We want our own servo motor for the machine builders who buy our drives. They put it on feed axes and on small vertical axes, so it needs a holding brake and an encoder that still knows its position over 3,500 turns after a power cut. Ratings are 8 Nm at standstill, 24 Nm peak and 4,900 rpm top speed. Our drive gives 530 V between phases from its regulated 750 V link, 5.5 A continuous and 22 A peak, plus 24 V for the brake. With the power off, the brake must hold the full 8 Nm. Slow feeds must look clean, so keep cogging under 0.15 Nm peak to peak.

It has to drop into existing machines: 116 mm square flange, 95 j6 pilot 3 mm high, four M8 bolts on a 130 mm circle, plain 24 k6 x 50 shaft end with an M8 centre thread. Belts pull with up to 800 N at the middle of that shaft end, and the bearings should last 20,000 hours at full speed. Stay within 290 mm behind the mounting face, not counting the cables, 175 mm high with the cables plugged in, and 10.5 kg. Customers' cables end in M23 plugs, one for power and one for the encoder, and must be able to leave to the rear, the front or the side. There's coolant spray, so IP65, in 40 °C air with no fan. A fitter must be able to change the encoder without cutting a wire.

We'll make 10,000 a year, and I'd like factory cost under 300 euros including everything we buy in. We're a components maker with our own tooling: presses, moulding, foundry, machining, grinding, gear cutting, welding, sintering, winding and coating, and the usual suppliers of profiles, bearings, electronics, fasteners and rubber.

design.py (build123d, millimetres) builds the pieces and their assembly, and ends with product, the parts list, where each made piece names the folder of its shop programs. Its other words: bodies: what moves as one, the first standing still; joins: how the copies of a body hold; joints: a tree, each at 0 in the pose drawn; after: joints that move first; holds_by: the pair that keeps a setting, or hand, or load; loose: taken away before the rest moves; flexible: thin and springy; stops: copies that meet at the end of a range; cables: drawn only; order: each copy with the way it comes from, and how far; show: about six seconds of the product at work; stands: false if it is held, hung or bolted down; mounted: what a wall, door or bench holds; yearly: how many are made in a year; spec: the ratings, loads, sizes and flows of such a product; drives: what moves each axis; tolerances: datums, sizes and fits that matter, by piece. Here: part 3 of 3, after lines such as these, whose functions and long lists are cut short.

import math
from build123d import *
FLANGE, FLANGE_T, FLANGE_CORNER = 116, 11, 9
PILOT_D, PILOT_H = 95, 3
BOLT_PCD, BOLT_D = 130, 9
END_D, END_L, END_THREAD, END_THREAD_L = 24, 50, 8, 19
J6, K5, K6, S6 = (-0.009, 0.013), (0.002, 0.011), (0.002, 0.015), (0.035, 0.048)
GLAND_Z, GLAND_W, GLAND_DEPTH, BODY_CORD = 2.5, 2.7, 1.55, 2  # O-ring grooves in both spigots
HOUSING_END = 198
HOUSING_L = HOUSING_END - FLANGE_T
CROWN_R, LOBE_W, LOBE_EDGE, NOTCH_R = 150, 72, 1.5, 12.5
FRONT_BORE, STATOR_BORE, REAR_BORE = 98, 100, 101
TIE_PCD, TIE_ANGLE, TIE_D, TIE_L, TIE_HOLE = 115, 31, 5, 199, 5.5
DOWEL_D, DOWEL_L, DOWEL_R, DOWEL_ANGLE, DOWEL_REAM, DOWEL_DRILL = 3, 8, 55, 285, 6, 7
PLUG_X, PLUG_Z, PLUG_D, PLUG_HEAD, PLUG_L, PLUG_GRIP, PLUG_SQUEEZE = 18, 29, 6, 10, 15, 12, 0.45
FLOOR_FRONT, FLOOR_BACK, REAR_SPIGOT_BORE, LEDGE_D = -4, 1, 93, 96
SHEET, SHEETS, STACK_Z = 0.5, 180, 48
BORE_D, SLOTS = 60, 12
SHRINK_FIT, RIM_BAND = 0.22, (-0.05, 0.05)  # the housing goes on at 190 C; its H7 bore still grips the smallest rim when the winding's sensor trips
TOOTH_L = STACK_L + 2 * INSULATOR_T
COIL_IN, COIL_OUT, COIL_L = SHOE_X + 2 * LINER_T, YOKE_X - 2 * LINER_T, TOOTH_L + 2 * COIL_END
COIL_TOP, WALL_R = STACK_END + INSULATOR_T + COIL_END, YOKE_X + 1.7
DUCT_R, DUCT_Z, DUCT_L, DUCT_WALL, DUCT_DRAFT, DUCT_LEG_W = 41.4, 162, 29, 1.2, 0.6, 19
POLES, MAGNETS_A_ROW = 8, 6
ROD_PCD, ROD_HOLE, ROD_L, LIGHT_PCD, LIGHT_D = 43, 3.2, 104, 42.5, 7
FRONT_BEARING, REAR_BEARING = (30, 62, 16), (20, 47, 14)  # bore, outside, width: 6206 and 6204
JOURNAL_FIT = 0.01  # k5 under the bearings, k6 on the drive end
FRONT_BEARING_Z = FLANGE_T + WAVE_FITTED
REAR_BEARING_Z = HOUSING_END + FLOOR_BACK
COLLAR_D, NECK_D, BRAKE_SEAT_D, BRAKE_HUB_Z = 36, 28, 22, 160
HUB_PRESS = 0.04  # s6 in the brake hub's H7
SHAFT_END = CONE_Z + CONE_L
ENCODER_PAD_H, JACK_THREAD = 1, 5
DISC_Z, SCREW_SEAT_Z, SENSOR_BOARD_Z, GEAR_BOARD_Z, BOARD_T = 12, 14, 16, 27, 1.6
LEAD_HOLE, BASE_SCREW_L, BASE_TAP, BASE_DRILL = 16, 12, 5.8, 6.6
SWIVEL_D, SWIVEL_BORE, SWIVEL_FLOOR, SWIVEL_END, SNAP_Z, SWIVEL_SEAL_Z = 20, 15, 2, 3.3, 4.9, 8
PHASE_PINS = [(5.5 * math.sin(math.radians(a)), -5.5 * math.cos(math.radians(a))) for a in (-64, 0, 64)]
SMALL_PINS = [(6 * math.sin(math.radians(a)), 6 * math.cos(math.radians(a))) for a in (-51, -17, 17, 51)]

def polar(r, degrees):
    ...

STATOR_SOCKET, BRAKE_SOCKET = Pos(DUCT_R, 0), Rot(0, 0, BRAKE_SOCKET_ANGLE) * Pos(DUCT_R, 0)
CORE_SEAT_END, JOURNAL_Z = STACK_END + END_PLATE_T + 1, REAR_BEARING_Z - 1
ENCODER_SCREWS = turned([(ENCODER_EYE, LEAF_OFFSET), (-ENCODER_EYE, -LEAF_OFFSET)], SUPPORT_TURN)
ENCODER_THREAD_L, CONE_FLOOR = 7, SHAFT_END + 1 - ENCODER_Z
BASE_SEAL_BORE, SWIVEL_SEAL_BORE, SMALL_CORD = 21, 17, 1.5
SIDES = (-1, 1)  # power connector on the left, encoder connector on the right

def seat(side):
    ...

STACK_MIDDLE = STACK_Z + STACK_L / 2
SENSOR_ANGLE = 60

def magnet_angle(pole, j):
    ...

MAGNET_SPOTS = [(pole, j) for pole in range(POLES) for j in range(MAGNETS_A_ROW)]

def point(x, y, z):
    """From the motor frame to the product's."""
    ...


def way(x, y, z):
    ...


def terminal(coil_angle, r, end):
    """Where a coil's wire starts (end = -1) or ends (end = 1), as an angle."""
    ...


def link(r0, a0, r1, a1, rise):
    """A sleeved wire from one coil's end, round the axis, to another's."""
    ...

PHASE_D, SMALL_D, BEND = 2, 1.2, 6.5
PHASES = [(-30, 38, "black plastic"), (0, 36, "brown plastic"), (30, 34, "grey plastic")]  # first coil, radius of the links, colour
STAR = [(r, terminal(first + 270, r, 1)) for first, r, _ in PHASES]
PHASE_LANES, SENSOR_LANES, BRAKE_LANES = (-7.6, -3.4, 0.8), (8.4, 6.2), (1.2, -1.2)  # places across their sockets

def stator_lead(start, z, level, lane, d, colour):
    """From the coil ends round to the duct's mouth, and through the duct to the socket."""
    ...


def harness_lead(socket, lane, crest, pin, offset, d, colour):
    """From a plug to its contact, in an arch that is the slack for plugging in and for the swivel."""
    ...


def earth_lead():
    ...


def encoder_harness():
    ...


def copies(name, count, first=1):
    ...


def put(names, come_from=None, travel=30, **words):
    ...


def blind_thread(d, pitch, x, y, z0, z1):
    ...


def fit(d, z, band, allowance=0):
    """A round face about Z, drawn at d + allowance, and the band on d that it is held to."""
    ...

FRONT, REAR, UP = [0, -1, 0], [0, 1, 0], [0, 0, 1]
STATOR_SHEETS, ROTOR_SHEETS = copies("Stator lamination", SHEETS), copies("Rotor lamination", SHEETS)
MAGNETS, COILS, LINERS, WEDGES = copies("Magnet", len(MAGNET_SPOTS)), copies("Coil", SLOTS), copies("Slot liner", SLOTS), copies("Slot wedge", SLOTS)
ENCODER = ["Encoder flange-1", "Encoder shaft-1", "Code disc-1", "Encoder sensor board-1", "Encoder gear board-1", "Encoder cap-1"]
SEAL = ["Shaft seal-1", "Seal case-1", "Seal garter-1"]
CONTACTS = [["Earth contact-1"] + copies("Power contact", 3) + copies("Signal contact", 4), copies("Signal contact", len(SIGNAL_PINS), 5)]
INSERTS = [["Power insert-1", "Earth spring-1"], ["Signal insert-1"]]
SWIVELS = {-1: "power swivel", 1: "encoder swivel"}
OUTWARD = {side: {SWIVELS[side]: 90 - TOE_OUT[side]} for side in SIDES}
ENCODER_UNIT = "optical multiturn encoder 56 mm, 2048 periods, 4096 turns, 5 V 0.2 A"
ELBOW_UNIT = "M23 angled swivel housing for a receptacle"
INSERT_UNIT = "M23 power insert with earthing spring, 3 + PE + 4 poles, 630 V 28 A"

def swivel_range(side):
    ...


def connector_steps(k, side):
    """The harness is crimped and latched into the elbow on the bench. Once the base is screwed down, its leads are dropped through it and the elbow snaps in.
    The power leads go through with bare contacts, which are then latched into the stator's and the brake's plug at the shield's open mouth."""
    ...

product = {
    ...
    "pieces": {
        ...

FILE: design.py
        "Encoder flange": {"bought": ENCODER_UNIT, "material": "aluminium", "finish": "aluminium", "grams": 80,
                           "threads": [blind_thread(3, 0.5, x, y, 0, ENCODER_THREAD_L) for x, y in ENCODER_SCREWS]},
        "Encoder shaft": {"bought": ENCODER_UNIT, "material": "stainless steel 303", "finish": "stainless steel", "grams": 18,
                          "threads": [blind_thread(JACK_THREAD, 0.8, 0, 0, SCREW_SEAT_Z, CONE_FLOOR)]},
        "Code disc": {"bought": ENCODER_UNIT, "material": "glass", "finish": "clear", "grams": 3},
        "Encoder sensor board": {"bought": ENCODER_UNIT, "material": "FR4", "finish": "green plastic", "grams": 10},
        "Encoder gear board": {"bought": ENCODER_UNIT, "material": "FR4", "finish": "green plastic", "grams": 12},
        "Encoder cap": {"bought": ENCODER_UNIT, "material": "aluminium", "finish": "aluminium", "grams": 14},
        "Encoder plug": {"bought": "keyed 12-pole board plug on the encoder harness", "material": "PA6", "finish": "white plastic", "grams": 1},
        "Connector base": {"bought": "M23 receptacle flange base 26 x 26", "material": "zinc", "finish": "black paint", "grams": 17},
        "Connector elbow": {"bought": ELBOW_UNIT, "material": "zinc", "finish": "black paint", "grams": 46},
        "Elbow cover": {"bought": "push-on cover for an M23 angled receptacle", "material": "zinc", "finish": "black paint", "grams": 14},
        "Connector sleeve": {"bought": ELBOW_UNIT, "material": "zinc", "finish": "nickel", "grams": 16},
        "Snap ring": {"bought": "round wire snap ring 20 x 1", "material": "spring steel", "finish": "steel", "grams": 0.4, "flexible": True},
        "Power insert": {"bought": INSERT_UNIT, "material": "PA6-GF30 V0", "finish": "black plastic", "grams": 5.8},
        "Earth spring": {"bought": INSERT_UNIT, "material": "phosphor bronze", "finish": "tin", "grams": 0.06, "flexible": True},
        "Signal insert": {"bought": "M23 signal insert, 10 poles, 160 V 7 A", "material": "PA6-GF30 V0", "finish": "black plastic", "grams": 2.7},
        "Power contact": {"bought": "crimp pin contact 2 mm, 28 A", "material": "brass", "finish": "gold", "grams": 0.5},
        "Earth contact": {"bought": "crimp pin contact 2 mm, 28 A, leading by 2 mm", "material": "brass", "finish": "gold", "grams": 0.6},
        "Signal contact": {"bought": "crimp pin contact 1 mm, 7 A", "material": "brass", "finish": "gold", "grams": 0.2},
        "Lead sleeve": {"bought": "insulating cable bush for a 16 mm hole, 14 inside", "material": "PA6", "finish": "white plastic", "grams": 0.6},
        "Stator socket": {"bought": "keyed crimp socket, 3 poles 630 V 20 A and 2 signal poles", "material": "PPS-GF40", "finish": "black plastic", "grams": 2.5},
        "Stator plug": {"bought": "keyed latching crimp plug, 3 poles 630 V 20 A and 2 signal poles", "material": "PPS-GF40", "finish": "black plastic", "grams": 2.5},
        "Brake plug": {"bought": "keyed latching crimp plug, 2 poles 50 V 3 A", "material": "PPS-GF40", "finish": "black plastic", "grams": 0.6},
        "Sealing plug": {"bought": "barbed sealing plug for a 6 mm hole", "material": "rubber EPDM", "finish": "black rubber", "grams": 0.6},
        "Rating label": {"bought": "self-adhesive polyester label 70 x 36", "material": "PET", "finish": "light grey plastic", "grams": 0.5},
        "Earth lug": {"bought": "ring terminal DIN 46234 4-1", "material": "copper", "finish": "tin", "grams": 1},
        "Earth washer": {"bought": "DIN137 M4"},
        "Earth screw": {"bought": "ISO4762 M4x8"},
        "Lid screw": {"bought": "ISO4762 M4x12", "finish": "blackened steel"},
        "Brake screw": {"bought": "ISO4762 M4x12"},
        "Encoder centre screw": {"bought": "ISO4762 M4x12"},
        "Rotor rod": {"bought": f"ROD M3x{ROD_L}"},
        "Rotor nut": {"bought": "ISO4032 M3"},
        "Encoder body screw": {"bought": "ISO7380 M3x5"},
        "Support screw": {"bought": "ISO7380 M3x5"},
        "Base screw": {"bought": f"ISO7380 M3x{BASE_SCREW_L}", "finish": "blackened steel"},
        "Dowel": {"bought": f"ISO2338 {DOWEL_D}x{DOWEL_L}"},
        "Front O-ring": {"bought": f"ORING {FRONT_BORE - 2 * BODY_CORD}x{BODY_CORD}"},
        "Rear O-ring": {"bought": f"ORING {REAR_BORE - 2 * BODY_CORD}x{BODY_CORD}"},
        "Bearing O-ring": {"bought": f"ORING {FRONT_BEARING[1]}x{BODY_CORD}"},
        "Base O-ring": {"bought": f"ORING {BASE_SEAL_BORE}x{SMALL_CORD}"},
        "Swivel O-ring": {"bought": f"ORING {SWIVEL_SEAL_BORE}x{SMALL_CORD}"},
    },
    "bodies": {
        "frame": ["Housing-1"],
        "rotor": ["Shaft-1", *ROTOR_SHEETS, *MAGNETS, *copies("Rotor end plate", 2), *copies("Rotor rod", 4), *copies("Rotor nut", 8), "Bandage-1",
                  *copies("Bandage ring", 2), "Front bearing inner ring-1", "Front bearing balls-1", "Rear bearing inner ring-1", "Shaft circlip-1", *copies("Brake shim", 2),
                  "Brake armature-1", "Encoder shaft-1", "Code disc-1", "Encoder centre screw-1"],
        **{body: [*[f"{name}-{k + 1}" for name in ("Connector elbow", "Elbow cover", "Connector sleeve", "Swivel O-ring", "Snap ring")], *INSERTS[k], *CONTACTS[k]]
           for k, body in enumerate(("power elbow", "encoder elbow"))},
        "cap": ["Shipping cap-1"],
    },
    "joins": [
        # The stator's sheets are bonded by their baking varnish and shrunk into the housing; impregnating resin holds the winding, and isn't drawn
        *[[a, b, "glue"] for a, b in zip(STATOR_SHEETS, STATOR_SHEETS[1:])],
        *[[sheet, "Housing-1", "press"] for sheet in STATOR_SHEETS],
        ["End insulator-1", STATOR_SHEETS[0], "glue"], ["End insulator-2", STATOR_SHEETS[-1], "glue"],
        *[[liner, coil, "glue"] for liner, coil in zip(LINERS, COILS)],
        *[[coil, end, "glue"] for coil in COILS for end in copies("End insulator", 2)],
        *[[wedge, liner, "glue"] for wedge, liner in zip(WEDGES, LINERS)],
        ["Winding sensor-1", COILS[SENSOR_ANGLE * SLOTS // 360], "glue"], ["Lead duct-1", "End insulator-2", "glue"], ["Stator socket-1", "Lead duct-1", "glue"],
        *[[part, "Shaft-1", "press"] for part in ROTOR_SHEETS + copies("Rotor end plate", 2)],
        *[[magnet, ROTOR_SHEETS[(k % MAGNETS_A_ROW * 2 + 1) * SHEETS // MAGNETS_A_ROW // 2], "glue"] for k, magnet in enumerate(MAGNETS)],
        *[["Bandage-1", part, "glue"] for part in copies("Rotor end plate", 2) + copies("Bandage ring", 2)],
        ["Front bearing inner ring-1", "Shaft-1", "press"], ["Rear bearing inner ring-1", "Shaft-1", "press"],
        ["Brake armature-1", "Shaft-1", "press"], ["Shaft circlip-1", "Shaft-1", "snap"],
        ["Shaft seal-1", "Flange-1", "press"], ["Sealing plug-1", "Housing-1", "press"], ["Rating label-1", "Housing-1", "glue"],
        # Retaining compound seals the third dowel in its hole, and isn't drawn
        ["Dowel-1", "Housing-1", "press"], ["Dowel-2", "Housing-1", "press"], ["Dowel-3", "Housing-1", "press"],
        ["Encoder plug-1", "Encoder sensor board-1", "press"], ["Stator plug-1", "Stator socket-1", "press"], ["Brake plug-1", "Brake body-1", "press"],
        # Inserts and contacts latch in; their catches aren't drawn
        *[[INSERTS[k][0], f"Connector sleeve-{k + 1}", "press"] for k in range(2)],
        *[[contact, INSERTS[k][0], "press"] for k in range(2) for contact in CONTACTS[k]],
        *[[f"Snap ring-{n}", f"Connector elbow-{n}", "snap"] for n in (1, 2)],
        *[[f"Elbow cover-{n}", f"Connector elbow-{n}", "press"] for n in (1, 2)],
        # The rotor's nuts and the screws of brake, encoder and torque support are set with threadlocker, which no join names
    ],
    "joints": [
        {"name": "shaft", "type": "hinge", "on": "frame", "moves": "rotor", "at": point(0, 0, STACK_MIDDLE), "axis": FRONT},
        *[{"name": SWIVELS[side], "type": "hinge", "on": "frame", "moves": body, "at": list((seat(side) * Pos(0, 0, SWIVEL_SEAL_Z)).position), "axis": [0, 0, -side],
           "range": swivel_range(side), "after": OUTWARD[-side], "holds_by": [f"Swivel O-ring-{n}", f"Connector base-{n}"]}
          for n, side, body in ((1, -1, "power elbow"), (2, 1, "encoder elbow"))],
        {"name": "cap", "type": "slide", "on": "rotor", "moves": "cap", "at": point(0, 0, -END_L / 2), "axis": FRONT, "range": [0, END_L + 15], "loose": True},
    ],
    "stops": [{"joint": SWIVELS[side], "at": at, "between": [f"Connector elbow-{n}", f"Connector base-{n}"]} for n, side in enumerate(SIDES, 1) for at in swivel_range(side)],
    "drives": [{"joint": "shaft", "by": [STATOR_SHEETS[SHEETS // 2], MAGNETS[MAGNETS_A_ROW // 2]], "rated": 8, "peak": 24, "speed": 4900 * 6, "brake": True}],
    # Supply rails, all from the drive in its cabinet, whose stop circuit cuts the phases and drops the brake:
    #   three phases from the inverter, whose 750 V link (from 400 to 480 V mains) gives 530 V, 5.2 A at standstill, 20.9 A peak: the three power contacts, leads of 1 mm2,
    #     the stator plug, four coils in series a phase, in star. They give 100 V at 1,000 rpm cold and 95 warm (465 V at 4,900 rpm), and 8.2 Nm warm at 5.2 A
    #   earth: the earth contact, which makes first; its spring to the connector's shell, and a lead of 1 mm2 to the ring lug on the rear shield
    #   winding sensor, 2 mA from the drive's temperature input: signal contacts 1 and 2, leads of 0.35 mm2, the stator plug
    #   brake, 24 V 0.75 A from the drive's brake output: signal contacts 3 and 4, leads of 0.35 mm2, the brake plug
    #   encoder, 5 V 0.2 A from the drive's encoder input, with sine, cosine, clock and data pairs: the signal insert, ten cores in one sleeve to the board's plug
    # The encoder's cores fan out to all ten contacts; the sleeve ends on the middle one
    "cables": [
        *[stator_lead(terminal(first, DUCT_R, -1), COIL_TOP, COIL_TOP + BEND, lane, PHASE_D, colour) for (first, _, colour), lane in zip(PHASES, PHASE_LANES)],
        *[link(r, terminal(first + 90 * j, r, 1), r, terminal(first + 90 * j + 90, r, -1), 4) for first, r, _ in PHASES for j in range(3)],
        *[link(*a, *b, 7) for a, b in zip(STAR, STAR[1:])],
        *[stator_lead(terminal(SENSOR_ANGLE, DUCT_R, 2 * k - 1), COIL_TOP + 2, COIL_TOP + 9 + 1.5 * k, lane, SMALL_D, "yellow plastic") for k, lane in enumerate(SENSOR_LANES)],
        *[harness_lead(STATOR_SOCKET, PHASE_LANES[k], 228 - 2.4 * k, PHASE_PINS[k], 2.4, PHASE_D, PHASES[k][2]) for k in range(3)],
        *[harness_lead(STATOR_SOCKET, SENSOR_LANES[k], 219.5 + 1.5 * k, SMALL_PINS[k], -2.2, SMALL_D, "yellow plastic") for k in range(2)],
        *[harness_lead(BRAKE_SOCKET, BRAKE_LANES[k], 230.5 + 1.5 * k, SMALL_PINS[2 + k], -2.2, SMALL_D, colour) for k, colour in enumerate(("red plastic", "blue plastic"))],
        earth_lead(),
        encoder_harness(),
    ],
    "order": [
        put("Shaft-1"),
        {"group": "rotor pack", "steps": [
            put("Rotor end plate-1"), put(copies("Rotor rod", 4), FRONT, ROD_L + 5), put(copies("Rotor nut", 4), FRONT, 15),
            *[put(sheet, REAR, ROD_L) for sheet in ROTOR_SHEETS],
            put("Rotor end plate-2", REAR, 15), put(copies("Rotor nut", 4, 5), REAR, 15)]},
        put("@rotor pack", REAR, SHAFT_END),
        *[put(magnet, way(*polar(1, magnet_angle(*spot)), 0), 10) for magnet, spot in zip(MAGNETS, MAGNET_SPOTS)],
        put("Bandage-1", in_place="wound"), put("Bandage ring-1", FRONT, 100), put("Bandage ring-2", REAR, 100),
        # The rear end is built on the open rotor: hub and inner ring are pressed on with the drive end on an anvil, and a feeler gauge checks the brake's gap
        put(["Brake body-1", "Brake armature-1"], REAR, 75), put("Brake shim-1", REAR, 35), put("Bearing shim-1", REAR, 35),
        put(["Rear bearing inner ring-1", "Rear bearing outer ring-1"], REAR, 35), put("Brake shim-2", REAR, 20), put("Shaft circlip-1", REAR, 20),
        {"group": "rear end", "steps": [put("Rear shield-1"), put("Rear O-ring-1", FRONT, 15)]},
        put("@rear end", REAR, 45), put(copies("Brake screw", 3), REAR, 60),
        {"group": "wound housing", "steps": [
            put("Housing-1"),
            {"group": "stator", "steps": [
                put(STATOR_SHEETS[0]), *[put(sheet, REAR, 5) for sheet in STATOR_SHEETS[1:]],
                put(LINERS, REAR, TOOTH_L + 5), put("End insulator-1", FRONT, 10), put("End insulator-2", REAR, 10),
                put(COILS, in_place="wound"), put(WEDGES, REAR, COIL_L + 5), put("Winding sensor-1", REAR, 10), put("Lead duct-1", REAR, 15), put("Stator socket-1", REAR, 10)]},
            put("@stator", REAR, HOUSING_L),
            put("Dowel-3", [-1, 0, 0], 20),
            put("Sealing plug-1", way(PLUG_X, math.sqrt(CROWN_R**2 - PLUG_X**2), 0), 20),
            put("Dowel-1", FRONT, 10), put("Dowel-2", REAR, 10)]},
        # The rotor stands drive end up, with the shaft's rear shoulder on a hollow anvil that reaches through the open shield, and the wound housing is lowered over it.
        # The front bearing is too large for the stator's bore, so it follows; it is pressed by its inner ring, and the force runs down the shaft into the anvil
        put("@wound housing", FRONT, HOUSING_END + END_L + 5),
        put(["Front bearing inner ring-1", "Front bearing balls-1", "Front bearing outer ring-1"], FRONT, 90),

        {"group": "front end", "steps": [put("Flange-1"), put("Front O-ring-1", REAR), put("Wave spring-1", REAR), put("Bearing O-ring-1", REAR)]},
        put("@front end", FRONT, 90),
        put(copies("Tie screw", 4), REAR, TIE_L + 45),
        put(SEAL, FRONT, 65),
        *[step for k, side in enumerate(SIDES) for step in connector_steps(k, side)],
        put("Stator plug-1", REAR, 50), put("Brake plug-1", REAR, 50),
        put("Earth lug-1", REAR, 45), put("Earth washer-1", REAR, 45), put("Earth screw-1", REAR, 45),
        {"group": "encoder", "steps": [put(ENCODER), put("Torque support-1", FRONT, 10), put(copies("Encoder body screw", 2), FRONT, 10)]},
        put("@encoder", REAR, 40),
        put("Encoder centre screw-1", REAR, 40),
        put(copies("Support screw", 2), REAR, 40),
        put("Encoder plug-1", path=[[0, 0, 7], [0, 20, 0]]),
        {"group": "lid", "steps": [put("Lid-1"), put("Lid gasket-1", FRONT, 10)]},
        put("@lid", REAR, 20), put(copies("Lid screw", 4), REAR, 25),
        put("Rating label-1", [-1, 0, 0], 10),
        put("Shipping cap-1", FRONT, END_L + 10),
    ],
    "show": [
        {"move": OUTWARD[-1] | OUTWARD[1], "seconds": 1},
        {"move": {"cap": END_L + 15}, "seconds": 0.8},
        {"move": {"shaft": 1080}, "seconds": 1.8},
        {"move": {"shaft": 990}, "seconds": 0.4},
        {"move": {"shaft": 0}, "seconds": 1.4},
        {"move": {"power swivel": 0, "encoder swivel": 0, "cap": 0}, "seconds": 1},
    ],
    "tolerances": {
        "Stator lamination": {"features": [fit(STATOR_BORE + SHRINK_FIT, SHEET / 2, RIM_BAND)]},
        "Housing": {"features": [fit(STATOR_BORE, STACK_MIDDLE - FLANGE_T, "H7")]},
        "Shaft": {"features": [fit(END_D, -END_L / 2, K6, JOURNAL_FIT), fit(FRONT_BEARING[0], FRONT_BEARING_Z + FRONT_BEARING[2] / 2, K5, JOURNAL_FIT),
                               fit(BRAKE_SEAT_D, (BRAKE_HUB_Z + JOURNAL_Z) / 2, S6, HUB_PRESS), fit(REAR_BEARING[0], REAR_BEARING_Z + REAR_BEARING[2] / 2, K5, JOURNAL_FIT)]},
        "Flange": {"features": [fit(PILOT_D, -PILOT_H / 2, J6)]},
        "Rear shield": {"features": [fit(REAR_BEARING[1], FLOOR_BACK + REAR_BEARING[2] / 2, "H7")]},
    },
    "stands": False, "mounted": ["Flange-1"],
    "spec": {
        "grams": 9200, "volts": 530, "ip": 65,
        "mates": [["Flange-1", f"PCD {BOLT_PCD}"], ["Shaft-1", f"M{END_THREAD}"]],
        "loads": [{"joint": "shaft", "newton_metres": 24}, {"on": "Shaft-1", "newtons": 800, "way": [0, 0, -1], "at": point(0, 0, -END_L / 2)}],
    },
}
